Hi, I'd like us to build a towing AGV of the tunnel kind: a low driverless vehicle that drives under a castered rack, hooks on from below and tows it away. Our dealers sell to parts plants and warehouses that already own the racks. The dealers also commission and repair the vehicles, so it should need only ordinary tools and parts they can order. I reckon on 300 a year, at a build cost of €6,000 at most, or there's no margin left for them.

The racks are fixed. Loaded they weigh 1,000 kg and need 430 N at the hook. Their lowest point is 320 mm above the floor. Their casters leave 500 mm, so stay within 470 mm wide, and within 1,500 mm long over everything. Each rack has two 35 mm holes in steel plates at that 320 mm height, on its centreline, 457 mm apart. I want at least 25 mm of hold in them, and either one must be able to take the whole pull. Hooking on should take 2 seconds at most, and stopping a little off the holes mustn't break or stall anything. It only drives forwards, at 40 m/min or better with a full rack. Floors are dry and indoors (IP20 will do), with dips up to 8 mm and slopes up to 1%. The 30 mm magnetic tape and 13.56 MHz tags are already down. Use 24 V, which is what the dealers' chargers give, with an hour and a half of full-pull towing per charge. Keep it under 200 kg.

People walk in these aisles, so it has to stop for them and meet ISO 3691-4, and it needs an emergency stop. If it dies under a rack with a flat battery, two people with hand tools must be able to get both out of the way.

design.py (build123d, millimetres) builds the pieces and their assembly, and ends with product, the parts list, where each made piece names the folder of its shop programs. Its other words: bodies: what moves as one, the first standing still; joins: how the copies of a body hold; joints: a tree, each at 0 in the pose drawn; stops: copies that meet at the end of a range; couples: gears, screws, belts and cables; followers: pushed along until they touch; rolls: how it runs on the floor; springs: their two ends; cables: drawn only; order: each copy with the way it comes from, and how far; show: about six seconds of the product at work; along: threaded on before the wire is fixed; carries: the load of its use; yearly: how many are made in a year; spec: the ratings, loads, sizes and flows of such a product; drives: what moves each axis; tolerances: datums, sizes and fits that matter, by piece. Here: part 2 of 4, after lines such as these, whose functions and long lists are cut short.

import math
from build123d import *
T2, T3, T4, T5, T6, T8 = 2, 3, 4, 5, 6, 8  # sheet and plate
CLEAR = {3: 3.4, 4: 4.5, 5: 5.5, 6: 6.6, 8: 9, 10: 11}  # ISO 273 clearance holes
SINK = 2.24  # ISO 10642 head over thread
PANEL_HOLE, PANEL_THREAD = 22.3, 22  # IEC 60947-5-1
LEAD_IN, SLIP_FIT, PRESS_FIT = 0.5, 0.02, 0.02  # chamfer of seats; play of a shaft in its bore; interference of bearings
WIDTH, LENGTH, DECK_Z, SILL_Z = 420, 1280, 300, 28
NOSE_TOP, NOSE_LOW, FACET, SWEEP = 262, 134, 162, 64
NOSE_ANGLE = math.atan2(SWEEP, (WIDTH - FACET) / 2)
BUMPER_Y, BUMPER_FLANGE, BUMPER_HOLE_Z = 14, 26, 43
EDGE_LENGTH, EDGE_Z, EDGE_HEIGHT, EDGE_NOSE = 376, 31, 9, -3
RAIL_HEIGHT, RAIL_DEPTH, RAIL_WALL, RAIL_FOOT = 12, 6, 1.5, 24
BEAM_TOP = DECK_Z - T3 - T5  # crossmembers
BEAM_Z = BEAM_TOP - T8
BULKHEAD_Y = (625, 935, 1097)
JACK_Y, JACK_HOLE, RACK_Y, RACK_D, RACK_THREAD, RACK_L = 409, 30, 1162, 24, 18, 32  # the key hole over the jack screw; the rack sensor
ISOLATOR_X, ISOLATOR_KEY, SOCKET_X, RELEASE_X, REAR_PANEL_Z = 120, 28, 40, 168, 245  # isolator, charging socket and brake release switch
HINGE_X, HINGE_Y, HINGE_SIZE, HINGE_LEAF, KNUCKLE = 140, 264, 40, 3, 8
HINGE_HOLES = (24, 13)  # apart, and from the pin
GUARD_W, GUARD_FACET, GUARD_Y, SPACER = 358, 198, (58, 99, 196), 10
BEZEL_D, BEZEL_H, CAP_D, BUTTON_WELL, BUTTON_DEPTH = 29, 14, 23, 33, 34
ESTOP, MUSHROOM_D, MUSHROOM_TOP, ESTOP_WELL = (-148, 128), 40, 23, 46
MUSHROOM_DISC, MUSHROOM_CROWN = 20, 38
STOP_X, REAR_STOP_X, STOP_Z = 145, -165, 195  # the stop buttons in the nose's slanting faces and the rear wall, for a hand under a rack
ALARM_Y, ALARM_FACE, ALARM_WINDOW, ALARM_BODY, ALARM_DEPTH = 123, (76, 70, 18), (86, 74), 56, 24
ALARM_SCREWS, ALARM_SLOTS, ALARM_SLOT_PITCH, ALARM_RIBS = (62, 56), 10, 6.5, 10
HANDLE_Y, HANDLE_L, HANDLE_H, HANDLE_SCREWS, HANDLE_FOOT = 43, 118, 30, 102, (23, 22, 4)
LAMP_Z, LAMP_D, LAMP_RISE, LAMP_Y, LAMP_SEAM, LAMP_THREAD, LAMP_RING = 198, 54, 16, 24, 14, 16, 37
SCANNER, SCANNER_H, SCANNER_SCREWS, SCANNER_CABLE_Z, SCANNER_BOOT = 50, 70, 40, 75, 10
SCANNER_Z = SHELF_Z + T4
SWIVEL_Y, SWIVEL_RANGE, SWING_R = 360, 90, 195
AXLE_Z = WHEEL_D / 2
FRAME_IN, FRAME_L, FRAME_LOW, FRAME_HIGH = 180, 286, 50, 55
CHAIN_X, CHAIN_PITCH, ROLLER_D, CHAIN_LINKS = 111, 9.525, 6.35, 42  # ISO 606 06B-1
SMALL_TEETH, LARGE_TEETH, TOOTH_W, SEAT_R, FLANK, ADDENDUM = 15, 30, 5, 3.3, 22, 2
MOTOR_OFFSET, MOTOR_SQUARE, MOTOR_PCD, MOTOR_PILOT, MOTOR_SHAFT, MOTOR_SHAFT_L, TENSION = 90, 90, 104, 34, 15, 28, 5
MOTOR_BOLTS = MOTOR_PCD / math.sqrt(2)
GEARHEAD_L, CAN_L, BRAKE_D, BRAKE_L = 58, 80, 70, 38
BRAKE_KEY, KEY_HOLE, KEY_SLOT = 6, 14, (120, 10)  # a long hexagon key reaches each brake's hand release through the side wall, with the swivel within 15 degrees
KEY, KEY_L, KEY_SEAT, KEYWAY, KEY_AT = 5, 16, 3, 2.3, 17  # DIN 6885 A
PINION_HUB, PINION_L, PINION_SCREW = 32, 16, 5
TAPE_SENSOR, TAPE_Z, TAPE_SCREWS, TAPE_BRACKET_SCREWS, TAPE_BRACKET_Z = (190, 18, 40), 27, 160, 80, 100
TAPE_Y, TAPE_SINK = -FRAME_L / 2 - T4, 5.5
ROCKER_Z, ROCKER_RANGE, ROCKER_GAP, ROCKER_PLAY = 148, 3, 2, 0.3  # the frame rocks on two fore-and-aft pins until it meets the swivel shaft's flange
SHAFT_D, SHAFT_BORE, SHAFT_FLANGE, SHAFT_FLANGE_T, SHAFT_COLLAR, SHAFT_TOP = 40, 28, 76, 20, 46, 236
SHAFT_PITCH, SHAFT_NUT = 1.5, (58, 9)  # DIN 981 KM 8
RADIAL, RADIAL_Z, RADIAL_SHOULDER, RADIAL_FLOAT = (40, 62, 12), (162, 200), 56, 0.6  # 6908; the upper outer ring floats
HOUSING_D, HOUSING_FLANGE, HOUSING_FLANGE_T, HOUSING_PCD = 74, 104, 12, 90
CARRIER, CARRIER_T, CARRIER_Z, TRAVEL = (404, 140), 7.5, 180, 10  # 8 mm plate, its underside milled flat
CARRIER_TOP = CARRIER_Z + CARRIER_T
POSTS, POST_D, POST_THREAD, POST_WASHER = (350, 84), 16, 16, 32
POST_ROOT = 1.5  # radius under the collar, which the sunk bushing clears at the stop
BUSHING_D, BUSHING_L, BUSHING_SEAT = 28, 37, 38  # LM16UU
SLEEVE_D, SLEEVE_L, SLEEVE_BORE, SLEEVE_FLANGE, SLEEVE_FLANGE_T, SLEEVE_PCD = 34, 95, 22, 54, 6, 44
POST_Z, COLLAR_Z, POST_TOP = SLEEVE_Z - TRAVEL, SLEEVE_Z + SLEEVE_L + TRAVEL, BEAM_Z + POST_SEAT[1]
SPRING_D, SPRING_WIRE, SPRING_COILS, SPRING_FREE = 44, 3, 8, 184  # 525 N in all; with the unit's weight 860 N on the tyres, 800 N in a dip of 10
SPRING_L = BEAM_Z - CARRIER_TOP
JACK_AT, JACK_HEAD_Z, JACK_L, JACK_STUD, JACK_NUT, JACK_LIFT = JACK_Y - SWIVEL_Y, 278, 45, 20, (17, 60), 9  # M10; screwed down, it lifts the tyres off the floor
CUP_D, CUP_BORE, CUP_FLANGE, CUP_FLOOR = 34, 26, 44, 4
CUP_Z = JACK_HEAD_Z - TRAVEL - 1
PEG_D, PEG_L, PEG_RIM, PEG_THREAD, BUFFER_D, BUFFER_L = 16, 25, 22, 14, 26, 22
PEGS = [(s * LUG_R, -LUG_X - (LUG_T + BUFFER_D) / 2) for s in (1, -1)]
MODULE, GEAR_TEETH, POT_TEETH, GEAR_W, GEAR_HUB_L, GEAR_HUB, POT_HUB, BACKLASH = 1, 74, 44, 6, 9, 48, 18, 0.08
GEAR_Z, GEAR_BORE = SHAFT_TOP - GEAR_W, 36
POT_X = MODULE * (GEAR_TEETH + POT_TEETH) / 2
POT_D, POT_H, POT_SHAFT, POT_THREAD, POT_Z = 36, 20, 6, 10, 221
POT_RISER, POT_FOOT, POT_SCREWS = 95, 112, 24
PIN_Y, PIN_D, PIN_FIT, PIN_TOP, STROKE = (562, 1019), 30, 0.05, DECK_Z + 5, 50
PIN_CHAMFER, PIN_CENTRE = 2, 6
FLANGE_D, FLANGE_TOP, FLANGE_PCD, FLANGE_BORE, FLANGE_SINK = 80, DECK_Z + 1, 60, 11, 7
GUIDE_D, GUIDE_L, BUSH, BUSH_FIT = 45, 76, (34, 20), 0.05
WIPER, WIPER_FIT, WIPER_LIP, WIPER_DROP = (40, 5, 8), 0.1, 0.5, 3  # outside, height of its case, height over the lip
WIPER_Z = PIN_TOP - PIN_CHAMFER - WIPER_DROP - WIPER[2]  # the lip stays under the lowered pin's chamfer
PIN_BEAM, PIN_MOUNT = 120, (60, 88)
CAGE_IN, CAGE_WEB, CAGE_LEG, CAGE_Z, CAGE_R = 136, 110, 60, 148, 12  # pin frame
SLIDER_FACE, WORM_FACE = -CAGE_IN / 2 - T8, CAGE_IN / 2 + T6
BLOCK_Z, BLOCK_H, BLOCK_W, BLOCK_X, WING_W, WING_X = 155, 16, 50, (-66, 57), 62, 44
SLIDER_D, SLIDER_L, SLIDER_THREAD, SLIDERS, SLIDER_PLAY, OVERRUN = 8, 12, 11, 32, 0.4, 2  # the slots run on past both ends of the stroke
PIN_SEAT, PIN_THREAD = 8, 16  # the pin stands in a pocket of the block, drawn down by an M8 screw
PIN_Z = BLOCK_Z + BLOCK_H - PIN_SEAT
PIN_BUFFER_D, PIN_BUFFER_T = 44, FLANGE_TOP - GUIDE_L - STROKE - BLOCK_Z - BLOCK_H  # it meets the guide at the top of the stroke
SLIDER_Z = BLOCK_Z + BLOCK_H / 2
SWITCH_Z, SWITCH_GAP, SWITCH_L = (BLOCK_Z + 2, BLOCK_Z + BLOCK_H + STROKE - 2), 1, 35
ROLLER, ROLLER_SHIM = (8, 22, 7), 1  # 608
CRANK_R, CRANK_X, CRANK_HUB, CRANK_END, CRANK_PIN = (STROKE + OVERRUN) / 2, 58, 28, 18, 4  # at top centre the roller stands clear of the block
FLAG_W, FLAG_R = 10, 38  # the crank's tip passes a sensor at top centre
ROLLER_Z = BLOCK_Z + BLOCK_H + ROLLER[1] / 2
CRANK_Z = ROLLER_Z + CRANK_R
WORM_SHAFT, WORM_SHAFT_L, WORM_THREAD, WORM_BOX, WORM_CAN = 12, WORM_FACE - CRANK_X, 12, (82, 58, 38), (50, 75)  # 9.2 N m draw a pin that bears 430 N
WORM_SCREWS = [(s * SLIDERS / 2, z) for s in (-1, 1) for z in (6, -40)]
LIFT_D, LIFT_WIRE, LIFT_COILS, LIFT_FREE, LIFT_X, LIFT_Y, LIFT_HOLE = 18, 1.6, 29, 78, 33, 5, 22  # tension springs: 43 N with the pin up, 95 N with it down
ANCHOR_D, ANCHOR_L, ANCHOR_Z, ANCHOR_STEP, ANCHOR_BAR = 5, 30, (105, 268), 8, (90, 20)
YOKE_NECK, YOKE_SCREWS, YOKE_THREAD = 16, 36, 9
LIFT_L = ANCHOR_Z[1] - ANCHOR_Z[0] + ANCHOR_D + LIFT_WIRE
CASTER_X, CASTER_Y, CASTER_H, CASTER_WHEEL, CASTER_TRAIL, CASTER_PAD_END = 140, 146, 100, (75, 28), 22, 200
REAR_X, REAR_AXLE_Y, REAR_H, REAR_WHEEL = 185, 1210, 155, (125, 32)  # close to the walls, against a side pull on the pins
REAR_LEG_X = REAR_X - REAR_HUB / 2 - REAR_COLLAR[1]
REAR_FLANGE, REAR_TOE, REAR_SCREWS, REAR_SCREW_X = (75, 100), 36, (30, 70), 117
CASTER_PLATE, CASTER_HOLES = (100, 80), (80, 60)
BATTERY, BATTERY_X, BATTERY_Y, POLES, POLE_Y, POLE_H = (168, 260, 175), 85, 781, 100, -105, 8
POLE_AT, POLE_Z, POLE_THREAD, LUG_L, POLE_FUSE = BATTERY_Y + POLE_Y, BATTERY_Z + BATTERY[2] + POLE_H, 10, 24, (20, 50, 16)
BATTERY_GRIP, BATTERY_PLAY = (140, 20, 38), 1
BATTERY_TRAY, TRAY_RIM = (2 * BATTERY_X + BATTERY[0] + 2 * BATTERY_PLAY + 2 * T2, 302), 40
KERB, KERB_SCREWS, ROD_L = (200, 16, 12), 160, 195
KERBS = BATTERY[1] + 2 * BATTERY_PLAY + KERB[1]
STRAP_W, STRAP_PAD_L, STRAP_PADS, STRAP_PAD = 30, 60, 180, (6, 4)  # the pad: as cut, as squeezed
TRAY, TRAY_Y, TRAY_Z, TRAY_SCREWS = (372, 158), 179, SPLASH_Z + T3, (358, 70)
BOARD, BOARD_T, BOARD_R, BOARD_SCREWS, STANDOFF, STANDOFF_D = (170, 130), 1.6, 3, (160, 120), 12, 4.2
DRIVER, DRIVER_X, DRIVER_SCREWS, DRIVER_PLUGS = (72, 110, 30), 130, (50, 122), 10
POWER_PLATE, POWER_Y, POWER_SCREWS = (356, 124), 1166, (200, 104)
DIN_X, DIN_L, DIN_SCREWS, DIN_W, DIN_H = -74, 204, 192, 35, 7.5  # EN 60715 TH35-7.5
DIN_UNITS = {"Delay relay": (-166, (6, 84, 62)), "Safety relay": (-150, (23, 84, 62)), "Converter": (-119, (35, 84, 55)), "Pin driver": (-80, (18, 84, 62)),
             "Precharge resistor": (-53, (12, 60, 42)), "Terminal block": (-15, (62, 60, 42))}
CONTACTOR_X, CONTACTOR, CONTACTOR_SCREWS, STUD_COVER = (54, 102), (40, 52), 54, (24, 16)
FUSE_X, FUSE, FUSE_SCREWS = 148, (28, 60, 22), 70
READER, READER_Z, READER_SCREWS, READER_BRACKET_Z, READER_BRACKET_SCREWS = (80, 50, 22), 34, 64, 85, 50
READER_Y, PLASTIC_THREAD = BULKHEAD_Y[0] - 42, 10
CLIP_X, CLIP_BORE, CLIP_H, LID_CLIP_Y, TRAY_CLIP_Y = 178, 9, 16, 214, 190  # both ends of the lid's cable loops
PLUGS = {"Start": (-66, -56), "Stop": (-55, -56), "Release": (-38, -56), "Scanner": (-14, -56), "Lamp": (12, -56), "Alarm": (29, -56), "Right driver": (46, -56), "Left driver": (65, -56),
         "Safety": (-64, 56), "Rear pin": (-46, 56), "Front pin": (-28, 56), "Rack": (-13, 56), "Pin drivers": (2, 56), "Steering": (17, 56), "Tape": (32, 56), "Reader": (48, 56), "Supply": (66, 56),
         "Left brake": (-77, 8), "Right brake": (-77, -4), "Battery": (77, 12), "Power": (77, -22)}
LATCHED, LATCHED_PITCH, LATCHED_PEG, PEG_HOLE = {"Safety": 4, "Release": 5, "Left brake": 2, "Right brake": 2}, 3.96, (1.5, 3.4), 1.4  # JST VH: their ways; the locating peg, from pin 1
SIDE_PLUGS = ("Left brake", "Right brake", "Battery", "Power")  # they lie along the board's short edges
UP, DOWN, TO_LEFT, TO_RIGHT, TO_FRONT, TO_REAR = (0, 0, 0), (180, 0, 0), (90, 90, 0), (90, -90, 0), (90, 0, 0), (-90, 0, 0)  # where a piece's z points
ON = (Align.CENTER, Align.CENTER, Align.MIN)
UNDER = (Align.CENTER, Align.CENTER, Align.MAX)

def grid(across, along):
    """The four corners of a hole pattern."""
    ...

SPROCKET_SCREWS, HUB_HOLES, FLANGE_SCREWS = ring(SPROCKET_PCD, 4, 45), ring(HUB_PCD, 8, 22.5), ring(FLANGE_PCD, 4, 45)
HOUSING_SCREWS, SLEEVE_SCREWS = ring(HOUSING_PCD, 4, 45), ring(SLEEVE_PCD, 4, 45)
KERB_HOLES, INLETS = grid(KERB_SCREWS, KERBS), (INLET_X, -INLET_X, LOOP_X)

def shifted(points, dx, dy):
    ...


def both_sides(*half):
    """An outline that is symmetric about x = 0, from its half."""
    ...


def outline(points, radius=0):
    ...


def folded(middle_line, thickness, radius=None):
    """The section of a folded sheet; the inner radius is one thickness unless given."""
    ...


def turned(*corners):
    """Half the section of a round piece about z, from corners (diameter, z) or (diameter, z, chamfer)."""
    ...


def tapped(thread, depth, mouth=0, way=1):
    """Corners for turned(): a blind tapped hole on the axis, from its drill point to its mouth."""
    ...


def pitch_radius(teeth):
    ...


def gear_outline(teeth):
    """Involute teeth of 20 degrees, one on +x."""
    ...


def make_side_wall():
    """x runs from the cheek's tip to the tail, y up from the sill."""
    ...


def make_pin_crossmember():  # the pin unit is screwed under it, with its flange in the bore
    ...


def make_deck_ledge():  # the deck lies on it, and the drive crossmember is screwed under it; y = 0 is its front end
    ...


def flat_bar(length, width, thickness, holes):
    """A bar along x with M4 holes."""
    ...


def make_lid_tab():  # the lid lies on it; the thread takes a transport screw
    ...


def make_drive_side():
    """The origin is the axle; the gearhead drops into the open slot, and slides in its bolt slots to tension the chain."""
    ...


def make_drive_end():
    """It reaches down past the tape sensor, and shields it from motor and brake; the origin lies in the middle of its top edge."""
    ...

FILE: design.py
def make_bearing_spacer():
    """The nut clamps it between both inner rings; its collar centres it in the housing until the shaft is in."""
    length, bore, collar = RADIAL_Z[1] - RADIAL_Z[0] - RADIAL[2], SHAFT_D + 0.5, RADIAL_SHOULDER - 1
    with BuildPart() as spacer:
        revolve(turned((bore, 0, 1), (SHAFT_COLLAR, 0), (SHAFT_COLLAR, 2), (collar, 2), (collar, 6, LEAD_IN), (SHAFT_COLLAR, 6), (SHAFT_COLLAR, length), (bore, length, LEAD_IN)), Axis.Z)
    return spacer.part


def make_jack_cup():
    """z = 0 is the flange's underside, which lies on the crossmember; the deck holds it down."""
    floor = CUP_Z - BEAM_TOP
    with BuildPart() as cup:
        revolve(turned((CLEAR[10], floor - CUP_FLOOR), (CUP_D, floor - CUP_FLOOR, 1), (CUP_D, 0), (CUP_FLANGE, 0), (CUP_FLANGE, T5, LEAD_IN),
                       (CUP_BORE, T5, 1), (CUP_BORE, floor), (CLEAR[10], floor)), Axis.Z)
    return cup.part


def make_carrier(thickness=CARRIER_T):
    with BuildPart() as carrier:
        with BuildSketch():
            RectangleRounded(*CARRIER, 12)
            Circle((HOUSING_D + 0.3) / 2, mode=Mode.SUBTRACT)
            with Locations(*grid(*POSTS)):
                Circle((SLEEVE_D + 0.6) / 2, mode=Mode.SUBTRACT)
        extrude(amount=thickness)
        with Locations((0, JACK_AT)):
            Hole(10 / 2)
        with Locations(*HOUSING_SCREWS):
            Hole(CLEAR[6] / 2)
        with Locations(*sleeve_screws(), (POT_FOOT, -POT_SCREWS / 2), (POT_FOOT, POT_SCREWS / 2)):
            Hole(4 / 2)
        with Locations(*PEGS):
            Hole(CLEAR[8] / 2)
    return carrier.part


def sleeve_screws():
    return [hole for x, y in grid(*POSTS) for hole in shifted(SLEEVE_SCREWS, x, y)]


def make_guide_sleeve():
    """Two ball bushings, far apart, take the moment of the drawbar pull; the sleeve's own ends are the stops."""
    low, high = BUSHING_SEAT, SLEEVE_L - BUSHING_SEAT
    with BuildPart() as sleeve:
        revolve(turned((BUSHING_D, 0, LEAD_IN), (SLEEVE_FLANGE, 0, LEAD_IN), (SLEEVE_FLANGE, SLEEVE_FLANGE_T), (SLEEVE_D, SLEEVE_FLANGE_T), (SLEEVE_D, SLEEVE_L, LEAD_IN),
                       (BUSHING_D, SLEEVE_L, LEAD_IN), (BUSHING_D, high), (SLEEVE_BORE, high), (SLEEVE_BORE, low), (BUSHING_D, low)), Axis.Z)
        with Locations(*SLEEVE_SCREWS):
            Hole(CLEAR[4] / 2)
    return sleeve.part


def make_guide_post():
    """z = 0 is its lower end; the collar centres the spring and stops the sleeve."""
    collar, top, d = COLLAR_Z - POST_Z, POST_TOP - POST_Z, POST_D - SLIP_FIT
    with BuildPart() as post:
        revolve(turned(*tapped(8, POST_THREAD), (d, 0, 1), (d, collar), (SLEEVE_D, collar, LEAD_IN), (SLEEVE_D, top, LEAD_IN), *reversed(tapped(8, POST_THREAD, top, -1))), Axis.Z)
        fillet(post.edges().filter_by(GeomType.CIRCLE).sort_by_distance((d / 2, 0, collar))[0], POST_ROOT)
    return post.part


def coil(outer, wire, length):
    with BuildPart() as spring:
        Cylinder(outer / 2, length, align=ON)
        Hole(outer / 2 - wire)
    return spring.part


def make_suspension_spring():
    return coil(SPRING_D, SPRING_WIRE, SPRING_L)


def make_stop_peg():
    """Its rim keeps the buffer on."""
    rim = PEG_L - BUFFER_L
    with BuildPart() as peg:
        revolve(turned((0, 0), (PEG_RIM, 0), (PEG_RIM, rim), (PEG_D, rim), (PEG_D, PEG_L, LEAD_IN), *reversed(tapped(8, PEG_THREAD, PEG_L, -1))), Axis.Z)
    return peg.part


def make_stop_buffer():
    with BuildPart() as buffer:
        Cylinder(BUFFER_D / 2, BUFFER_L, align=ON)
        Hole(PEG_D / 2)
    return buffer.part


def gear_blank(teeth, bore, hub):
    tip, top = MODULE * (teeth + 2), GEAR_W + GEAR_HUB_L
    with BuildPart() as blank:
        revolve(turned((bore, 0), (tip, 0), (tip, GEAR_W), (hub, GEAR_W), (hub, top, LEAD_IN), (bore, top, LEAD_IN)), Axis.Z)
    return blank.part


def spur_gear(teeth, bore, hub):
    """The teeth stand on z = 0 with the hub above them; one M4 set screw."""
    with BuildPart() as gear:
        extrude(gear_outline(teeth), GEAR_W, dir=(0, 0, 1))
        Cylinder(hub / 2, GEAR_W + GEAR_HUB_L, align=ON)
        Hole(bore / 2)
        chamfer(gear.faces().sort_by(Axis.Z)[-1].edges(), LEAD_IN)
        with Locations(Location((0, 0, GEAR_W + GEAR_HUB_L / 2), TO_LEFT)):
            Cylinder(4 / 2, hub, align=ON, mode=Mode.SUBTRACT)
    return gear.part


def make_steering_gear():
    return spur_gear(GEAR_TEETH, GEAR_BORE, GEAR_HUB)


def make_steering_pinion():
    return spur_gear(POT_TEETH, POT_SHAFT, POT_HUB)


def make_pot_bracket():
    """The origin lies on the carrier, under the potentiometer; its slots set the mesh."""
    top, riser = POT_Z - CARRIER_TOP + T2 / 2, POT_RISER - POT_X
    with BuildPart() as bracket:
        extrude(Plane.XZ * folded([(-16, top), (riser, top), (riser, T2 / 2), (POT_FOOT - POT_X + 10, T2 / 2)], T2), 20, both=True)
        Hole((POT_THREAD + 0.3) / 2)
        with BuildSketch():
            with Locations((POT_FOOT - POT_X, 0)), GridLocations(0, POT_SCREWS, 1, 2):
                SlotCenterToCenter(2, CLEAR[4])
        extrude(amount=T2, mode=Mode.SUBTRACT)
    return bracket.part


# ================================================================ tow pin units
def make_tow_pin():
    """Its foot is tapped in the soft core; its top keeps the centre hole that it is ground on."""
    length, d = PIN_TOP - PIN_Z, PIN_D - PIN_FIT
    with BuildPart() as pin:
        revolve(turned(*tapped(8, PIN_THREAD), (d, 0, 1), (d, length, PIN_CHAMFER), (PIN_CENTRE, length), (0, length - PIN_CENTRE / 2)), Axis.Z)
    return pin.part


def make_pin_buffer():  # it lies on the block, and stops a pin that snaps up
    with BuildPart() as buffer:
        Cylinder(PIN_BUFFER_D / 2, PIN_BUFFER_T, align=ON)
        Hole(BUSH[0] / 2)
    return buffer.part


def make_pin_guide():
    """z = 0 is the flange's underside."""
    top, seat = FLANGE_TOP - BEAM_Z, WIPER_Z - BEAM_Z
    low = top - GUIDE_L
    with BuildPart() as guide:
        revolve(turned((BUSH[0], low, LEAD_IN), (GUIDE_D, low, 1), (GUIDE_D, 0), (FLANGE_D, 0), (FLANGE_D, top, 1), (WIPER[0], top, LEAD_IN),
                       (WIPER[0], seat), (BUSH[0], seat, LEAD_IN)), Axis.Z)
        with Locations((0, 0, top)), Locations(*FLANGE_SCREWS):
            CounterBoreHole(CLEAR[6] / 2, FLANGE_BORE / 2, FLANGE_SINK)
    return guide.part


def leg_outline(top):
    return outline(both_sides((CAGE_LEG / 2, CAGE_Z - BEAM_Z), (CAGE_LEG / 2, -75), (CAGE_WEB / 2, -45), (CAGE_WEB / 2, top)))


def make_pin_frame():  # z = 0 is its top; a key reaches the motor's screws through the slots
    x, low = SLIDER_FACE + T8 / 2, CAGE_Z - BEAM_Z
    with BuildPart() as frame:
        extrude(Plane.XZ * folded([(x, low), (x, -T8 / 2), (WORM_FACE, -T8 / 2)], T8, CAGE_R), CAGE_WEB / 2, both=True)
        extrude(Plane.YZ * leg_outline(0), CAGE_IN, both=True, mode=Mode.INTERSECT)
        Hole((GUIDE_D + 0.3) / 2)
        with Locations(*FLANGE_SCREWS):
            Hole(6 / 2)
        with Locations(*grid(*PIN_MOUNT)):
            Hole(8 / 2)
        with BuildSketch(Plane.YZ.offset(SLIDER_FACE)):
            with Locations((0, SLIDER_Z + STROKE / 2 - BEAM_Z)), GridLocations(SLIDERS, 0, 2, 1):
                SlotOverall(STROKE + 2 * OVERRUN + SLIDER_D, SLIDER_D + SLIDER_PLAY, rotation=90)
            with Locations(*[(0, z - BEAM_Z) for z in SWITCH_Z]):
                Circle(8 / 2)
        extrude(amount=T8, mode=Mode.SUBTRACT)
    return frame.part


def make_pin_motor_plate():  # y = 0 is the pin frame's top, z = 0 the face that bears the motor
    with BuildPart() as plate:
        extrude(leg_outline(-T8), T6, dir=(0, 0, 1))
        with Locations((0, CRANK_Z - BEAM_Z, T6)):
            Hole(WORM_SHAFT / 2 + 1)
            with Locations(*WORM_SCREWS):
                CounterSinkHole(CLEAR[5] / 2, SINK * 5 / 2, counter_sink_angle=90)
            with Locations((0, FLAG_R)):
                Hole(8 / 2)
    return plate.part


def make_anchor_bar():  # the springs hang from it
    return flat_bar(*ANCHOR_BAR, T5, [(s * LIFT_X, ANCHOR_Z[1] - (BEAM_Z - T8 - ANCHOR_BAR[1] / 2)) for s in (1, -1)])


def make_spring_yoke():  # y = 0 is the sliders' height; its upper anchor holes give less force
    head, bar, edge, low = YOKE_SCREWS / 2 + 8, LIFT_X + 7, 7, ANCHOR_Z[0] - SLIDER_Z
    shoulder = low + ANCHOR_STEP + edge
    with BuildPart() as yoke:
        extrude(outline(both_sides((bar, low - edge), (bar, shoulder), (YOKE_NECK / 2, shoulder), (YOKE_NECK / 2, -BLOCK_H / 2), (head, -BLOCK_H / 2), (head, BLOCK_H / 2)), 3), T5, dir=(0, 0, 1))
        with GridLocations(YOKE_SCREWS, 0, 2, 1):
            Hole(CLEAR[5] / 2)
        with Locations((0, low + ANCHOR_STEP / 2)), GridLocations(2 * LIFT_X, ANCHOR_STEP, 2, 2):
            Hole(4 / 2)
    return yoke.part


def block_outline():
    return [(BLOCK_X[0], -BLOCK_W / 2), (WING_X, -BLOCK_W / 2), (WING_X, -WING_W / 2), (BLOCK_X[1], -WING_W / 2),
            (BLOCK_X[1], WING_W / 2), (WING_X, WING_W / 2), (WING_X, BLOCK_W / 2), (BLOCK_X[0], BLOCK_W / 2)]


def make_pin_block():  # the crank's roller runs on its wing, and the springs pass through it
    with BuildPart() as block:
        extrude(outline(block_outline()), BLOCK_H)
        upright = block.edges().filter_by(Axis.Z)
        fillet([e for e in upright if e.center().X == WING_X and abs(e.center().Y) < WING_W / 2], 5.5)
        with Locations((0, 0, BLOCK_H)):
            CounterBoreHole(CLEAR[8] / 2, PIN_D / 2, PIN_SEAT)
        with Locations((0, LIFT_Y)), GridLocations(2 * LIFT_X, 0, 2, 1):
            Hole(LIFT_HOLE / 2)
        with Locations(Location((BLOCK_X[0], 0, BLOCK_H / 2), TO_LEFT)), GridLocations(SLIDERS, 0, 2, 1):
            Hole(6 / 2, SLIDER_THREAD + 2)
            Hole(5 / 2, SLIDER_THREAD + 5)
        with Locations(Location((0, BLOCK_W / 2, BLOCK_H / 2), TO_REAR)), GridLocations(YOKE_SCREWS, 0, 2, 1):
            Hole(5 / 2, YOKE_THREAD)
            Hole(4.2 / 2, YOKE_THREAD + 2.5)
    return block.part


def make_crank():  # a spring pin goes through hub and shaft
    lean = math.asin((CRANK_HUB - CRANK_END) / 2 / CRANK_R)
    with BuildPart() as crank:
        with BuildSketch():
            Circle(CRANK_HUB / 2)
            with Locations((0, -CRANK_R)):
                Circle(CRANK_END / 2)
            add(outline(both_sides((CRANK_END / 2 * math.cos(lean), -CRANK_R - CRANK_END / 2 * math.sin(lean)), (CRANK_HUB / 2 * math.cos(lean), -CRANK_HUB / 2 * math.sin(lean)))))
            SlotCenterPoint((0, -(CRANK_R + FLAG_R) / 2), (0, -FLAG_R), FLAG_W)
        extrude(amount=T8)
        Hole(WORM_SHAFT / 2)
        with Locations((0, -CRANK_R)):
            Hole(ROLLER[0] / 2)
        with Locations(Location((0, 0, T8 / 2), TO_LEFT)):
            Hole(CRANK_PIN / 2)
    return crank.part


def make_pin_spring():
    eye = (LIFT_D - LIFT_WIRE) / 2
    with BuildPart() as spring:
        add(coil(LIFT_D, LIFT_WIRE, LIFT_L))
        with Locations(*[Location((0, 0, z), TO_FRONT) for z in (eye, LIFT_L - eye)]):
            Hole(LIFT_D / 2 - LIFT_WIRE)
    return spring.part


# ================================================================ rear wheels
def make_rear_wheel_bracket():
    """An angle whose flange points inboard, so that the wheel runs close to the wall; the origin lies on top, in the leg's outer face."""
    (reach, width), drop = REAR_FLANGE, REAR_H - REAR_WHEEL[0] / 2
    toe = drop + REAR_TOE / 2
    with BuildPart() as bracket:
        extrude(Plane.XZ * folded([(-reach, -T6 / 2), (-T6 / 2, -T6 / 2), (-T6 / 2, -toe)], T6), width / 2, both=True)
        extrude(Plane.YZ * outline(both_sides((REAR_TOE / 2, -toe), (width / 2, -5 * T6), (width / 2, 0))), reach, both=True, mode=Mode.INTERSECT)
        with Locations((REAR_SCREW_X - REAR_LEG_X, 0)), Locations(*grid(*REAR_SCREWS)):
            Hole(CLEAR[8] / 2)
        with Locations(Location((0, 0, -drop), TO_LEFT)):
            Hole(CLEAR[10] / 2)
    return bracket.part


# ================================================================ carriers of the electrics
def make_battery_tray():
    x = (BATTERY_TRAY[0] + T2) / 2
    with BuildPart() as tray:
        extrude(Plane.XZ * folded([(-x, TRAY_RIM), (-x, T2 / 2), (x, T2 / 2), (x, TRAY_RIM)], T2), BATTERY_TRAY[1] / 2, both=True)
        with Locations(*KERB_HOLES):
            Hole(CLEAR[4] / 2)
    return tray.part


def make_battery_kerb():
    """It stops the batteries' ends, clamps the tray and takes a tie rod."""
    with BuildPart() as kerb:
        Box(*KERB, align=ON)
        Hole(6 / 2)
        with GridLocations(KERB_SCREWS, 0, 2, 1):
            Hole(CLEAR[4] / 2)
    return kerb.part


def make_battery_strap():
    """It lies along the gap between the batteries and holds both down."""
    with BuildPart() as strap:
        Box(STRAP_W, KERBS + KERB[1], T6, align=ON)
        with GridLocations(0, KERBS, 1, 2):
            Hole(CLEAR[6] / 2)
    return strap.part


def make_strap_pad():
    with BuildPart() as pad:
        Box(STRAP_W, STRAP_PAD_L, STRAP_PAD[0], align=UNDER)
    return pad.part


def driver_screws():
    return [(s * DRIVER_X + x, y) for s in (1, -1) for x, y in grid(*DRIVER_SCREWS)]


def make_control_tray():
    with BuildPart() as tray:
        with BuildSketch():
            RectangleRounded(*TRAY, 5)
        extrude(amount=T4)
        with Locations(*grid(*TRAY_SCREWS)):
            Hole(CLEAR[5] / 2)
        with Locations(*driver_screws()):
            Hole(4 / 2)
        with Locations(*board_screws()):
            Hole(STANDOFF_D / 2)  # self-clinching standoffs
    return tray.part


def board_screws():
    return [*grid(*BOARD_SCREWS), (0, -BOARD_SCREWS[1] / 2 + 16), (0, BOARD_SCREWS[1] / 2 - 16)]


def make_controller_board():
    with BuildPart() as board:
        with BuildSketch():
            RectangleRounded(*BOARD, BOARD_R)
        extrude(amount=BOARD_T)
        with Locations(*board_screws()):
            Hole(3.2 / 2)
        for name, ways in LATCHED.items():
            with Locations(Location(PLUGS[name], 90 * (name in SIDE_PLUGS))), Locations((-(ways - 1) * LATCHED_PITCH / 2 - LATCHED_PEG[0], LATCHED_PEG[1])):
                Hole(PEG_HOLE / 2)
    return board.part


def power_screws():
    """DIN rail, contactors and fuse holder."""
    return [*[(DIN_X + s * DIN_SCREWS / 2, 0) for s in (-1, 1)], *[(x, s * CONTACTOR_SCREWS / 2) for x in CONTACTOR_X for s in (-1, 1)], *[(FUSE_X, s * FUSE_SCREWS / 2) for s in (-1, 1)]]


def make_power_plate():
    with BuildPart() as plate:
        with BuildSketch():
            RectangleRounded(*POWER_PLATE, 5)
        extrude(amount=T4)
        with Locations(*grid(*POWER_SCREWS)):
            Hole(CLEAR[4] / 2)
        with Locations(*power_screws()):
            Hole(4 / 2)
    return plate.part


def make_reader_bracket():
    """The origin lies on the bulkhead, level with the tag reader's top."""
    height, reach = READER_BRACKET_Z - READER_Z - READER[2], BULKHEAD_Y[0] - READER_Y
    with BuildPart() as bracket:
        extrude(Plane.YZ * folded([(-T2 / 2, height + 12), (-T2 / 2, T2 / 2), (-reach - 12, T2 / 2)], T2), READER[0] / 2, both=True)
        with Locations((0, -reach)), GridLocations(READER_SCREWS, 0, 2, 1):
            Hole(CLEAR[4] / 2)
        with BuildSketch(Plane.XZ):
            with Locations((0, height)), GridLocations(READER_BRACKET_SCREWS, 0, 2, 1):
                SlotCenterToCenter(6, CLEAR[3], rotation=90)
        extrude(amount=T2, mode=Mode.SUBTRACT)
    return bracket.part


# ================================================================ standard fasteners
def hexagon(across_flats):
    with BuildSketch() as sketch:
        RegularPolygon(across_flats / 2, 6, major_radius=False)
    return sketch.sketch


def screw(head, thread, length, key, top, start=0):
    """A head's corners on a plain shank, with a hexagon socket."""
    with BuildPart() as body:
        revolve(turned((0, -length), (thread, -length, min(0.12 * thread, 0.6)), (thread, start), *head, (0, top)), Axis.Z)
        extrude(Pos(0, 0, top) * hexagon(key), -0.55 * key, mode=Mode.SUBTRACT)
    return body.part


def make_cap_screw(thread, length):  # ISO 4762
    d, key = {3: (5.5, 2.5), 4: (7, 3), 5: (8.5, 4), 6: (10, 5), 8: (13, 6), 10: (16, 8)}[thread]
    return screw([(d, 0), (d, thread, 0.1 * thread)], thread, length, key, thread)


def make_button_screw(thread, length):  # ISO 7380
    d, key = {3: (5.7, 2), 4: (7.6, 2.5), 5: (9.5, 3), 6: (10.5, 4), 8: (14, 5), 10: (17.5, 6)}[thread]
    h = 0.55 * thread
    with BuildPart() as body:
        with BuildSketch(Plane.XZ):
            with BuildLine():
                Polyline((0.6 * key, h), (0, h), (0, -length), (0.38 * thread, -length), (thread / 2, 0.12 * thread - length), (thread / 2, 0), (d / 2, 0), (d / 2, 0.15 * h))
                RadiusArc((d / 2, 0.15 * h), (0.6 * key, h), -0.55 * d)
            make_face()
        revolve(axis=Axis.Z)
        extrude(Pos(0, 0, h) * hexagon(key), -0.55 * key, mode=Mode.SUBTRACT)
    return body.part


def make_sunk_screw(thread, length):  # ISO 10642
    return screw([(SINK * thread, 0)], thread, length, {4: 2.5, 5: 3}[thread], 0, -(SINK - 1) * thread / 2)


def make_shoulder_screw(shoulder, length, thread, thread_length):  # ISO 7379; z = 0 is the shoulder's seat
    d, h, key = {5: (9, 4, 3), 8: (13, 5.5, 4), 12: (18, 9, 6)}[shoulder]
    return screw([(shoulder, 0), (shoulder, length), (d, length), (d, length + h, 0.5)], thread, thread_length, key, length + h)


def make_set_screw(thread, length):  # ISO 4026
    with BuildPart() as body:
        revolve(turned((0, -length), (thread, -length, 0.12 * thread), (thread, 0), (0, 0)), Axis.Z)
        extrude(hexagon(thread / 2), -0.45 * thread, mode=Mode.SUBTRACT)
    return body.part


def make_hex_bolt():  # ISO 4017 M8 x 20
    with BuildPart() as bolt:
        extrude(hexagon(13), 5.3)
        revolve(turned((0, -20), (8, -20, 0.6), (8, 0), (0, 0)), Axis.Z)
    return bolt.part


def make_nut(thread, across_flats, height):
    with BuildPart() as nut:
        extrude(hexagon(across_flats), height)
        Hole(thread / 2)
    return nut.part


def make_lock_nut(thread):  # ISO 10511
    across_flats, body, height = {4: (7, 3.2, 5), 6: (10, 5.2, 7), 10: (16, 8.4, 11.4)}[thread]
    with BuildPart() as nut:
        extrude(hexagon(across_flats), body)
        Cylinder(across_flats / 2 - 0.3, height, align=ON)
        Hole(thread / 2)
    return nut.part


def make_shaft_nut():  # DIN 981; its narrow face bears on the inner ring
    d, height = SHAFT_NUT
    with BuildPart() as nut:
        revolve(turned((SHAFT_D, 0), (SHAFT_COLLAR, 0), (d, 3), (d, height, LEAD_IN), (SHAFT_D, height)), Axis.Z)
        with PolarLocations(d / 2, 4):
            Box(5, 6, height, align=ON, mode=Mode.SUBTRACT)
    return nut.part


def make_rod(thread, length):
    with BuildPart() as rod:
        revolve(turned((0, -length), (thread, -length, 0.6), (thread, 0), (0, 0)), Axis.Z)
    return rod.part


def make_flanged_bush(bore, outside, length, flange, flange_t):
    """z = 0 is the face that its flange lies on."""
    end = length - flange_t
    with BuildPart() as bush:
        revolve(turned((bore, -flange_t, LEAD_IN), (flange, -flange_t), (flange, 0), (outside, 0), (outside, end, LEAD_IN), (bore, end)), Axis.Z)
    return bush.part


def make_sleeve(bore, outside, length):
    """Washers, spacers and plain bushes."""
    with BuildPart() as sleeve:
        Cylinder(outside / 2, length, align=ON)
        Hole(bore / 2)
    return sleeve.part


def make_race(bore, outside, width, edge=0.3):
    with BuildPart() as race:
        revolve(turned((bore, 0, edge), (outside, 0, edge), (outside, width, edge), (bore, width, edge)), Axis.Z)
    return race.part


def make_inner_ring(bore, outside, width):
    return make_race(bore, round(bore + 0.32 * (outside - bore), 1), width)


def make_outer_ring(bore, outside, width):
    return make_race(round(bore + 0.32 * (outside - bore), 1) + 0.06, outside, width)


def make_circlip(bore, outside, thickness):  # DIN 472
    with BuildPart() as clip:
        add(make_sleeve(bore, outside, thickness))
        Box(outside, 7, 2 * thickness, align=(Align.MIN, Align.CENTER, Align.CENTER), mode=Mode.SUBTRACT)
    return clip.part


def make_key():  # DIN 6885 A, along z, its underside on x = 0
    with BuildPart() as key:
        with BuildSketch(Plane.YZ):
            SlotOverall(KEY_L, KEY - SLIP_FIT, rotation=90)
        extrude(amount=KEY)
    return key.part


def make_grommet(hole, bore, wall):
    with BuildPart() as grommet:
        revolve(turned((bore, -2, 0.5), (hole + 5, -2, 1), (hole + 5, 0), (hole, 0), (hole, wall), (hole + 1.5, wall), (hole - 1, wall + 2.5), (bore, wall + 2.5, 0.5)), Axis.Z)
    return grommet.part

# ================================================================ bought units of the drive
def make_gearmotor():
    """z = 0 is the gearhead's face; behind it gearhead, finned motor and brake. The leads leave toward -x."""
    with BuildPart() as motor:
        with BuildSketch():
            RectangleRounded(MOTOR_SQUARE, MOTOR_SQUARE, 6)
        extrude(amount=-GEARHEAD_L)
        with BuildSketch(Plane.XY.offset(-GEARHEAD_L)) as can:
            Rectangle(MOTOR_SQUARE - 2, MOTOR_SQUARE - 2)
            chamfer(can.vertices(), 12)
            with PolarLocations(MOTOR_SQUARE / 2, 3, -90, 270), GridLocations(0, 10, 1, 6):
                Rectangle(10, 4, mode=Mode.SUBTRACT)
        extrude(amount=-CAN_L)
        with Locations((0, 0, -GEARHEAD_L - CAN_L)):
            Cylinder(BRAKE_D / 2, BRAKE_L, align=UNDER)
        extrude(Pos(0, 0, -GEARHEAD_L - CAN_L - BRAKE_L) * hexagon(BRAKE_KEY), BRAKE_KEY, mode=Mode.SUBTRACT)  # a quarter turn holds the brake off
        Cylinder(MOTOR_PILOT / 2, 3, align=ON)
        Hole(MOTOR_SHAFT / 2 + 0.03, 20)
        with Locations(*grid(MOTOR_BOLTS, MOTOR_BOLTS)):
            Hole(8 / 2, 16)
    return motor.part


def make_gearmotor_shaft():
    with BuildPart() as shaft:
        revolve(turned((0, -20), (MOTOR_SHAFT - SLIP_FIT, -20), (MOTOR_SHAFT - SLIP_FIT, MOTOR_SHAFT_L, LEAD_IN), (0, MOTOR_SHAFT_L)), Axis.Z)
        with Locations((MOTOR_SHAFT / 2 - KEY_SEAT, 0, KEY_AT)):
            add(make_key(), mode=Mode.SUBTRACT)
    return shaft.part


def chain_pins():
    """The rollers' middles round both sprockets: the wheel's at the origin, the motor's on +x."""
    large, small = pitch_radius(LARGE_TEETH), pitch_radius(SMALL_TEETH)
    leave = math.acos((large - small) / MOTOR_OFFSET)
    on_small, on_large, half = leave * SMALL_TEETH / (2 * math.pi), (math.pi - leave) * LARGE_TEETH / (2 * math.pi), CHAIN_LINKS // 2
    a, b = Vector(MOTOR_OFFSET + small * math.cos(leave), small * math.sin(leave)), Vector(large * math.cos(leave), large * math.sin(leave))
    pins = []
    for k in range(half + 1):
        if k <= on_small:
            pins.append(Vector(MOTOR_OFFSET, 0) + Vector(small, 0).rotate(Axis.Z, 360 * k / SMALL_TEETH))
        elif k >= half - on_large:
            pins.append(Vector(-large, 0).rotate(Axis.Z, -360 * (half - k) / LARGE_TEETH))
        else:
            pins.append(a + (b - a) * ((k - on_small) / (half - on_large - on_small)))
    return [*pins, *[Vector(p.X, -p.Y) for p in reversed(pins[1:-1])]]


def make_chain():  # ISO 606 06B-1: 5.72 between the inner plates
    pins = chain_pins()
    with BuildPart() as chain:
        for first, inside in ((0, 5.72 / 2), (1, 5.72 / 2 + 1.4)):
            with BuildSketch(Plane.XY.offset(inside), Plane.XY.offset(-inside - 1.2)):
                for a, b in zip(pins[first::2], [*pins, pins[0]][first + 1::2]):
                    SlotCenterPoint((a + b) / 2, b, 8.2)
            extrude(amount=1.2)
        with Locations(*pins):
            Cylinder(ROLLER_D / 2, 5.72)
            Cylinder(3.3 / 2, 13)
    return chain.part


def make_linear_bushing():
    return make_race(POST_D + 0.02, BUSHING_D - SLIP_FIT, BUSHING_L, LEAD_IN)


def make_wiper():
    outside, case, height = WIPER
    lip = PIN_D - 2 * WIPER_LIP
    with BuildPart() as wiper:
        revolve(turned((PIN_D + 3, 0), (outside + WIPER_FIT, 0, LEAD_IN), (outside + WIPER_FIT, case), (PIN_D + 6, case), (lip + 3, height), (lip, height), (PIN_D + 3, case - 1)), Axis.Z)
    return wiper.part


def make_potentiometer():
    with BuildPart() as pot:
        revolve(turned((0, -POT_H), (POT_D, -POT_H, 1), (POT_D, 0), (POT_THREAD, 0), (POT_THREAD, 8), (POT_SHAFT + 0.06, 8), (POT_SHAFT + 0.06, -5), (0, -5)), Axis.Z)
    return pot.part


def make_potentiometer_shaft():
    top = GEAR_Z + GEAR_W + GEAR_HUB_L - POT_Z
    with BuildPart() as shaft:
        revolve(turned((0, -5), (POT_SHAFT - SLIP_FIT, -5), (POT_SHAFT - SLIP_FIT, top, LEAD_IN), (0, top)), Axis.Z)
    return shaft.part


def make_tape_sensor():
    """z = 0 is its back; it looks toward -y."""
    length, depth, height = TAPE_SENSOR
    with BuildPart() as sensor:
        Box(length, height, depth, align=ON)
        fillet(sensor.edges().filter_by(Axis.Y).group_by(Axis.Z)[-1], 5)
        with Locations((0, 0, depth)), GridLocations(TAPE_SCREWS, 0, 2, 1):
            CounterBoreHole(CLEAR[4] / 2, 4, TAPE_SINK)
    return sensor.part


def make_worm_gearmotor():
    """z = 0 is the gearbox's face; the motor points to -y."""
    length, width, depth = WORM_BOX
    with BuildPart() as motor:
        with BuildSketch():
            with Locations((0, width / 2 - length / 2)):
                RectangleRounded(width, length, 4)
        extrude(amount=-depth)
        with Locations(Location((0, width / 2 - length, -WORM_CAN[0] / 2 - 1), TO_FRONT)):
            Cylinder(WORM_CAN[0] / 2, WORM_CAN[1], align=ON)
        Hole(WORM_SHAFT / 2 + 0.03, 15)
        with Locations(*WORM_SCREWS):
            Hole(5 / 2, WORM_THREAD)
    return motor.part


def make_worm_shaft():
    length, d = WORM_SHAFT_L, WORM_SHAFT - SLIP_FIT
    with BuildPart() as shaft:
        revolve(turned((0, -15), (d, -15), (d, length, LEAD_IN), (0, length)), Axis.Z)
        with Locations(Location((0, 0, length - T8 / 2), TO_LEFT)):
            Hole(CRANK_PIN / 2)
    return shaft.part


def make_limit_switch():
    """z = 0 is its sensing face."""
    with BuildPart() as switch:
        revolve(turned((0, 0), (8, 0, LEAD_IN), (8, SWITCH_L - 8), (6, SWITCH_L - 8), (6, SWITCH_L), (0, SWITCH_L)), Axis.Z)
    return switch.part


def caster_plate(size, holes):
    with BuildPart() as plate:
        with BuildSketch():
            RectangleRounded(*size, 8)
            with Locations(*grid(*holes)):
                Circle(CLEAR[8] / 2, mode=Mode.SUBTRACT)
        extrude(amount=-T4)
    return plate.part


def fork_legs(wheel, top, trail, drop, wall):
    """Two legs from z = 0 down to the axle."""
    inside = wheel[1] / 2 + 2
    with BuildPart() as legs:
        with BuildSketch(Plane.YZ.offset(inside), Plane.YZ.offset(-inside - wall)):
            add(outline([(top, 0), (-top, 0), (trail - 12, -drop), (trail + 12, -drop)]))
            with Locations((trail, -drop)):
                Circle(12)
        extrude(amount=wall)
        with Locations(Location((0, trail, -drop), TO_LEFT)):
            Cylinder(5, 2 * (inside + wall + 4))
    return legs.part


def make_caster_head():
    with BuildPart() as head:
        add(caster_plate(CASTER_PLATE, CASTER_HOLES))
        revolve(turned((0, -T4), (14, -T4), (14, -16.05), (22, -16.05), (22, -19), (0, -19)), Axis.Z)
    return head.part


def make_caster_fork():
    with BuildPart() as fork:
        revolve(turned((14.1, -T4), (62, -T4, 3), (62, -16), (14.1, -16)), Axis.Z)
        with Locations((0, 0, -16)):
            add(fork_legs(CASTER_WHEEL, 23, CASTER_TRAIL, CASTER_H - 16 - CASTER_WHEEL[0] / 2, T3))
    return fork.part


def make_support_wheel(d, width, axle, room, play):
    """room: the length of axle that its hub runs on, with that play at each side."""
    hub, web, side = room / 2 - play, width / 6, width / 2
    half = [(axle + 0.1, hub), (axle + 16, hub), (axle + 18, web), (d - 26, web), (d - 22, side), (d, side)]
    with BuildPart() as wheel:
        revolve(turned(*half, *[(x, -z) for x, z in reversed(half)]), Axis.Z)
        fillet(wheel.edges().filter_by(GeomType.CIRCLE).group_by(SortBy.RADIUS)[-1], 5)
    return wheel.part


# ================================================================ bought controls and fittings
def make_button():
    """z = 0 is the lid's top."""
    with BuildPart() as button:
        revolve(turned((0, -BUTTON_DEPTH), (20, -BUTTON_DEPTH), (20, -14), (PANEL_THREAD, -14), (PANEL_THREAD, 0), (BEZEL_D, 0), (BEZEL_D, BEZEL_H, 1),
                       (CAP_D + 0.2, BEZEL_H), (CAP_D + 0.2, 8), (0, 8)), Axis.Z)
    return button.part


def make_button_cap():
    with BuildPart() as cap:
        revolve(turned((0, 8), (CAP_D, 8), (CAP_D, BEZEL_H + 1, 0.5), (0, BEZEL_H + 1)), Axis.Z)
    return cap.part


def make_key_switch():
    """Its key is kept with the tools."""
    with BuildPart() as switch:
        add(make_button())
        with Locations((0, 0, 8)):
            Cylinder(CAP_D / 2 - 2, BEZEL_H - 8, align=ON)
        with BuildSketch(Plane.XY.offset(BEZEL_H)):
            SlotOverall(12, 2.5, rotation=90)
        extrude(amount=-5, mode=Mode.SUBTRACT)
    return switch.part


def make_emergency_stop():
    with BuildPart() as body:
        revolve(turned((0, -BUTTON_DEPTH), (21, -BUTTON_DEPTH), (21, -14), (PANEL_THREAD, -14), (PANEL_THREAD, 0), (30, 0), (30, 6, 1), (18.1, 6), (18.1, 2), (0, 2)), Axis.Z)
    return body.part


def make_mushroom():
    """Its crown steps in from the skirt, and has a sunk disc in the middle."""
    top, disc, crown = MUSHROOM_TOP, MUSHROOM_DISC / 2, MUSHROOM_CROWN / 2
    with BuildPart() as head:
        with BuildSketch(Plane.XZ):
            with BuildLine():
                Polyline((disc, top), (disc, top - 1), (0, top - 1), (0, 2), (9, 2), (9, 10), (MUSHROOM_D / 2, 10), (MUSHROOM_D / 2, top - 7), (crown, top - 6), (crown, top - 4))
                RadiusArc((crown, top - 4), (disc, top), -12)
            make_face()
        revolve(axis=Axis.Z)
    return head.part


def make_voice_alarm():
    width, depth, height = ALARM_FACE
    with BuildPart() as alarm:
        with BuildSketch():
            RectangleRounded(width, depth, 3)
        extrude(amount=height)
        chamfer(alarm.faces().sort_by(Axis.Z)[-1].edges(), 1)
        Box(ALARM_WINDOW[0] - 3, depth - 6, SPACER + T2, align=ON)
        Cylinder(ALARM_BODY / 2, ALARM_DEPTH, align=UNDER)
        with BuildSketch(Plane.XY.offset(height)):
            for k in range(ALARM_SLOTS):
                x = (k - (ALARM_SLOTS - 1) / 2) * ALARM_SLOT_PITCH
                with Locations((x, 0)):
                    SlotOverall(min(round(2 * math.sqrt(33 ** 2 - x ** 2)), depth - 12), 2.6, rotation=90)
        extrude(amount=-5, mode=Mode.SUBTRACT)
        with Locations((0, 0, height - 1)), GridLocations(0, ALARM_RIBS, 1, 5):
            Box(ALARM_SLOTS * ALARM_SLOT_PITCH, 2, 4, align=UNDER)  # ribs across the slots
        with Locations(*grid(*ALARM_SCREWS)):
            Hole(4 / 2, PLASTIC_THREAD)
    return alarm.part


def make_handle():
    length, width, height = HANDLE_FOOT
    root, crown, bar = HANDLE_L / 2 - length, 32, 7
    with BuildPart() as handle:
        with BuildSketch(Plane.XZ) as bow:
            add(outline([(root + 5, 0), (crown, HANDLE_H), (-crown, HANDLE_H), (-root - 5, 0), (-root - 1, 0), (5 - crown, HANDLE_H - bar), (crown - 5, HANDLE_H - bar), (root + 1, 0)]))
            fillet(bow.vertices().group_by(Axis.Y)[-1], 4)
            fillet([v for v in bow.vertices() if abs(v.Y - HANDLE_H + bar) < 0.01], 9)
        extrude(amount=5.5, both=True)
        fillet([e for e in handle.edges() if abs(e.center().Y) > 5 and e.center().Z > 1], 1.5)
        with BuildSketch():
            with GridLocations(HANDLE_L - length, 0, 2, 1):
                RectangleRounded(length, width, 6)
        extrude(amount=height)
        with Locations((0, 0, height)), GridLocations(HANDLE_SCREWS, 0, 2, 1):
            CounterSinkHole(CLEAR[4] / 2, SINK * 4 / 2, counter_sink_angle=90)
    return handle.part


def hinge_leaf(side, knuckles):
    r = KNUCKLE / 2
    with BuildPart() as leaf:
        with BuildSketch(Plane.XY.offset(-r)) as plan:
            with Locations((0, side * (HINGE_SIZE / 2 + r + 0.3) / 2)):
                Rectangle(HINGE_SIZE, HINGE_SIZE / 2 - r - 0.3)
            fillet(plan.vertices().group_by(Axis.Y)[-1 if side > 0 else 0], 3)
            for x, width in knuckles:
                with Locations((x, side * r)):
                    Rectangle(width, 2 * r)
        extrude(amount=HINGE_LEAF)
        for x, width in knuckles:
            with Locations(Location((x, 0, 0), TO_LEFT)):
                Cylinder(r, width)
        with Locations((0, side * HINGE_HOLES[1], HINGE_LEAF - r)), GridLocations(HINGE_HOLES[0], 0, 2, 1):
            CounterSinkHole(CLEAR[4] / 2, SINK * 4 / 2, counter_sink_angle=90)
    return leaf.part


def make_hinge_fixed_leaf():
    with BuildPart() as leaf:
        add(hinge_leaf(1, [(-14, 12), (14, 12)]))
        Cylinder(2, HINGE_SIZE, rotation=TO_LEFT)
    return leaf.part


def make_hinge_lid_leaf():
    with BuildPart() as leaf:
        add(hinge_leaf(-1, [(0, 15.8)]))
        Cylinder(2.03, HINGE_SIZE, rotation=TO_LEFT, mode=Mode.SUBTRACT)
    return leaf.part


def make_signal_lamp():
    """z = 0 is the face on the bracket; the cone is the LEDs' reflector."""
    with BuildPart() as lamp:
        revolve(turned((0, -LAMP_THREAD), (PANEL_THREAD, -LAMP_THREAD, 1), (PANEL_THREAD, 0), (LAMP_D, 0), (LAMP_D, LAMP_SEAM), (LAMP_D - 6, LAMP_SEAM), (LAMP_D - 6, LAMP_SEAM + 2),
                       (LAMP_D - 4.2, LAMP_SEAM + 2), (LAMP_D - 4.2, 18), (36, 18), (32, 27), (12, 33), (0, 33)), Axis.Z)
    return lamp.part


def make_lamp_dome():
    r, top, wall, shoulder = LAMP_D / 2, LAMP_Y + LAMP_RISE, 2, LAMP_Y + 1
    crown = (r ** 2 + (top - shoulder) ** 2) / (2 * (top - shoulder))
    with BuildPart() as dome:
        with BuildSketch(Plane.XZ):
            with BuildLine():
                Polyline((r - wall, shoulder - 0.5), (r - wall, LAMP_SEAM + 2), (r - 3, LAMP_SEAM + 2), (r - 3, LAMP_SEAM), (r, LAMP_SEAM), (r, shoulder))
                RadiusArc((r, shoulder), (0, top), -crown)
                Line((0, top), (0, top - wall))
                RadiusArc((0, top - wall), (r - wall, shoulder - 0.5), crown - wall + 1)
            make_face()
            with Locations((LAMP_RING / 2, top - crown + math.sqrt(crown ** 2 - (LAMP_RING / 2) ** 2))):
                Circle(0.6, mode=Mode.SUBTRACT)  # the ring round the lens
        revolve(axis=Axis.Z)
    return dome.part


def make_scanner():
    with BuildPart() as base:
        with BuildSketch():
            RectangleRounded(SCANNER, SCANNER, 4)
        extrude(amount=SCANNER_H / 2)
        with Locations(Location((0, -SCANNER / 2, 16), TO_FRONT)), GridLocations(6.5, 0, 4, 1):
            Hole(1, 0.5)  # status lamps
        with Locations((0, -SCANNER / 2, 9)):
            Box(5, 1, 2, mode=Mode.SUBTRACT)  # the power lamp's window
        with Locations(Location((0, SCANNER / 2, SCANNER_CABLE_Z - SCANNER_Z), TO_REAR)):
            Cylinder(4, SCANNER_BOOT, align=ON)  # the cable's boot
        with GridLocations(SCANNER_SCREWS, 0, 2, 1):
            Hole(3 / 2, 7)
    return base.part


def make_scanner_window():
    with BuildPart() as window:
        revolve(turned((0, SCANNER_H / 2), (SCANNER - 1, SCANNER_H / 2), (SCANNER - 3, SCANNER_H, 1.5), (0, SCANNER_H)), Axis.Z)
    return window.part


def make_safety_edge():
    """Its foot clips into the rail; the origin is the rail's."""
    front, r, neck = -RAIL_DEPTH, EDGE_HEIGHT / 2, RAIL_HEIGHT / 2 - RAIL_WALL - 0.8
    nose = EDGE_NOSE - BUMPER_Y + r
    with BuildPart() as edge:
        with BuildSketch(Plane.YZ):
            add(outline([(nose, r), (nose, -r), (front, -r), (front, -neck), (front + RAIL_WALL, -neck), (front + RAIL_WALL, -neck - 0.7), (-2, 0.5 - neck),
                         (-2, neck - 0.5), (front + RAIL_WALL, neck + 0.7), (front + RAIL_WALL, neck), (front, neck), (front, r)]))
            with Locations((nose, 0)):
                Circle(r)
        extrude(amount=EDGE_LENGTH / 2, both=True)
    return edge.part


def make_rack_sensor():
    """z = 0 is the deck's top; its rim is no higher than the pins' flanges."""
    rim = FLANGE_TOP - DECK_Z
    with BuildPart() as sensor:
        revolve(turned((0, -RACK_L), (RACK_THREAD, -RACK_L, 1), (RACK_THREAD, 0), (RACK_D, 0), (RACK_D, rim, LEAD_IN), (0, rim)), Axis.Z)
    return sensor.part


# ================================================================ bought electrics
def make_tag_reader():
    with BuildPart() as reader:
        Box(*READER, align=UNDER)
        fillet(reader.edges().filter_by(Axis.Z), 5)
        with GridLocations(READER_SCREWS, 0, 2, 1):
            Hole(4 / 2, PLASTIC_THREAD)
    return reader.part


def make_battery():
    (length, width, height), top = BATTERY_GRIP, BATTERY[2]
    with BuildPart() as battery:
        Box(*BATTERY, align=ON)
        fillet(battery.edges(), 4)
        extrude(Plane.YZ * folded(both_sides((length / 2, top), (length / 2, top + height)), T6), width / 2, both=True)
        with Locations((0, POLE_Y, BATTERY[2])), GridLocations(POLES, 0, 2, 1):
            Cylinder(9, POLE_H, align=ON)
        with Locations((0, POLE_Y, BATTERY[2] + POLE_H)), GridLocations(POLES, 0, 2, 1):
            Hole(6 / 2, POLE_THREAD)
    return battery.part


def pole_tongue(length):
    with BuildPart() as tongue:
        with BuildSketch():
            SlotCenterPoint((0, length / 2), (0, 0), 13)
        extrude(amount=T2)
        Hole(CLEAR[6] / 2)
    return tongue.part


def make_cable_lug():
    with BuildPart() as lug:
        add(pole_tongue(6))
        with Locations(Location((0, LUG_L, 4.5), TO_FRONT)):
            Cylinder(4.5, 14, align=ON)
    return lug.part


def make_pole_fuse():
    """Its tongue lies on the pole, its case on the battery."""
    with BuildPart() as fuse:
        with Locations((0, 12, -POLE_H)):
            Box(*POLE_FUSE, align=(Align.CENTER, Align.MIN, Align.MIN))
        fillet(fuse.edges().filter_by(Axis.Y), 3)
        add(pole_tongue(12))
    return fuse.part


def make_cable_clip():
    """A foot, a stem and an eye along y."""
    with BuildPart() as clip:
        Box(12, 24, T2, align=ON)
        Box(4, 6, CLIP_H, align=ON)
        with Locations(Location((0, 0, CLIP_H), TO_FRONT)):
            Cylinder(CLIP_BORE / 2 + 1.5, 6)
            Hole(CLIP_BORE / 2)
    return clip.part


def footed(size, screws, foot=T2, margin=5):
    """A case on a foot with clearance holes for M4."""
    with BuildPart() as unit:
        Box(*size, align=ON)
        fillet(unit.edges().filter_by(Axis.Z), 3)
        with BuildSketch():
            RectangleRounded(size[0], 2 * (max(y for _, y in screws) + margin), 3)
            with Locations(*screws):
                Circle(CLEAR[4] / 2, mode=Mode.SUBTRACT)
        extrude(amount=foot)
    return unit.part


def make_motor_driver():
    with BuildPart() as driver:
        add(footed(DRIVER, grid(*DRIVER_SCREWS), T3))
        with Locations((0, -10, DRIVER[2])), GridLocations(7, 0, 9, 1):
            Box(3, 70, 10, mode=Mode.SUBTRACT)  # cooling ribs
        with Locations((0, 42, DRIVER[2])):
            Box(62, 12, DRIVER_PLUGS, align=ON)  # plugs
    return driver.part


def make_contactor():
    d, height = CONTACTOR
    with BuildPart() as contactor:
        add(footed((d, d, height), [(0, s * CONTACTOR_SCREWS / 2) for s in (-1, 1)]))
        with Locations((0, 0, height)):
            Box(d, *STUD_COVER, align=ON)
    return contactor.part


def make_fuse_holder():
    with BuildPart() as holder:
        add(footed(FUSE, [(0, s * FUSE_SCREWS / 2) for s in (-1, 1)]))
        with Locations((0, 0, FUSE[2])), GridLocations(0, 36, 1, 2):
            Cylinder(9, POLE_H, align=ON)
    return holder.part


def make_din_rail():
    half = [(12.5, 1), (12.5, DIN_H), (DIN_W / 2, DIN_H), (DIN_W / 2, DIN_H - 1), (13.5, DIN_H - 1), (13.5, 0)]
    with BuildPart() as rail:
        extrude(Plane.YZ * outline(both_sides(*half)), DIN_L / 2, both=True)
        with GridLocations(DIN_SCREWS, 0, 2, 1):
            Hole(CLEAR[4] / 2)
    return rail.part


def make_din_unit(name):
    """z = 0 is the rail's top; two catches hook under its flanges."""
    width, depth, height = DIN_UNITS[name][1]
    half = [(DIN_W / 2, 0), (DIN_W / 2, -1), (DIN_W / 2 - 0.7, -1), (DIN_W / 2 + 0.5, -4), (depth / 2, -4), (depth / 2, height - 14), (depth / 2 - 16, height - 14), (depth / 2 - 16, height)]
    with BuildPart() as unit:
        extrude(Plane.YZ * outline(both_sides(*half)), width / 2, both=True)
    return unit.part


def make_isolator():
    """z = 0 is the rear wall's inner face."""
    with BuildPart() as isolator:
        revolve(turned((0, -30), (44, -30, 2), (44, 0), (PANEL_THREAD, 0), (PANEL_THREAD, 14, LEAD_IN), (12.1, 14), (12.1, 5), (15.1, 5), (15.1, 2), (0, 2)), Axis.Z)
        with Locations((0, 0, -30)), GridLocations(22, 0, 2, 1):
            Cylinder(6, POLE_H, align=UNDER)
    return isolator.part


def make_isolator_key():
    with BuildPart() as key:
        revolve(turned((0, 2), (15, 2), (15, 5), (12, 5), (12, 15), (19, 15), (19, 19, 1), (0, 19)), Axis.Z)
        with BuildSketch(Plane.XY.offset(19)):
            SlotOverall(19, 6, rotation=90)
        extrude(amount=ISOLATOR_KEY - 19)
    return key.part


def make_charging_socket():
    with BuildPart() as socket:
        revolve(turned((0, -26), (PANEL_THREAD, -26, 1), (PANEL_THREAD, 0), (30, 0), (30, 3, 1), (18, 3), (18, -8), (15, -8), (15, 2), (0, 2)), Axis.Z)
        with Locations((0, 0, 2)), GridLocations(8, 0, 2, 1):
            Hole(2, 12)  # the live contacts are sunk sleeves
    return socket.part


# ================================================================ places that several copies share
UNIT = Location((0, SWIVEL_Y, 0))
HALVES = [UNIT, UNIT * Rotation(0, 0, 180)]  # the drive unit's left half, and its right one turned round
AXLES = [half * Location((0, 0, AXLE_Z), TO_LEFT) for half in HALVES]
MOTORS = [half * Location((FRAME_IN / 2, MOTOR_OFFSET, AXLE_Z), TO_LEFT) for half in HALVES]
PINION_AT = CHAIN_X + TOOTH_W / 2 - PINION_L - FRAME_IN / 2
GEAR = UNIT * Location((0, 0, SHAFT_TOP), DOWN)
POT_PINION = UNIT * Location((POT_X, 0, GEAR_Z), (0, 0, 180 / POT_TEETH))
PINS = [Location((0, y, 0)) for y in PIN_Y]
CRANKS = [pin * Location((CRANK_X, 0, CRANK_Z), TO_LEFT) for pin in PINS]
WORMS = [pin * Location((WORM_FACE, 0, CRANK_Z), TO_RIGHT) for pin in PINS]
ROLLERS = [pin * Location((CRANK_X, 0, ROLLER_Z), TO_RIGHT) for pin in PINS]
ROCKERS = [half * Location((0, 0, ROCKER_Z), TO_FRONT) for half in HALVES]
JACK = UNIT * Pos(0, JACK_AT)
TAILS = [Location((0, REAR_AXLE_Y, 0), (0, 0, turn)) for turn in (0, 180)]  # the left rear wheel's place, and the right one's turned round
REAR_AXLES = [tail * Location((0, 0, REAR_WHEEL[0] / 2), TO_LEFT) for tail in TAILS]
LAMP = Location((0, LAMP_Y, LAMP_Z), TO_FRONT)
LEFT_RIGHT = (1, -1)
WALL_STOPS = [*[Location((s * STOP_X, (STOP_X - FACET / 2) * math.tan(NOSE_ANGLE), STOP_Z), (90, s * math.degrees(NOSE_ANGLE), 0)) for s in LEFT_RIGHT],
              Location((REAR_STOP_X, LENGTH, STOP_Z), TO_REAR)]


def at(points, z, turn=UP, within=Location()):
    """Places at one height."""
    return [within * Location((x, y, z), turn) for x, y in points]


if __name__ == "__main__":
    side_wall, pin_crossmember, deck_ledge, lid_tab = make_side_wall(), make_pin_crossmember(), make_deck_ledge(), make_lid_tab()
    drive_side, drive_end, gearmotor, gearmotor_shaft, chain = make_drive_side(), make_drive_end(), make_gearmotor(), make_gearmotor_shaft(), make_chain()
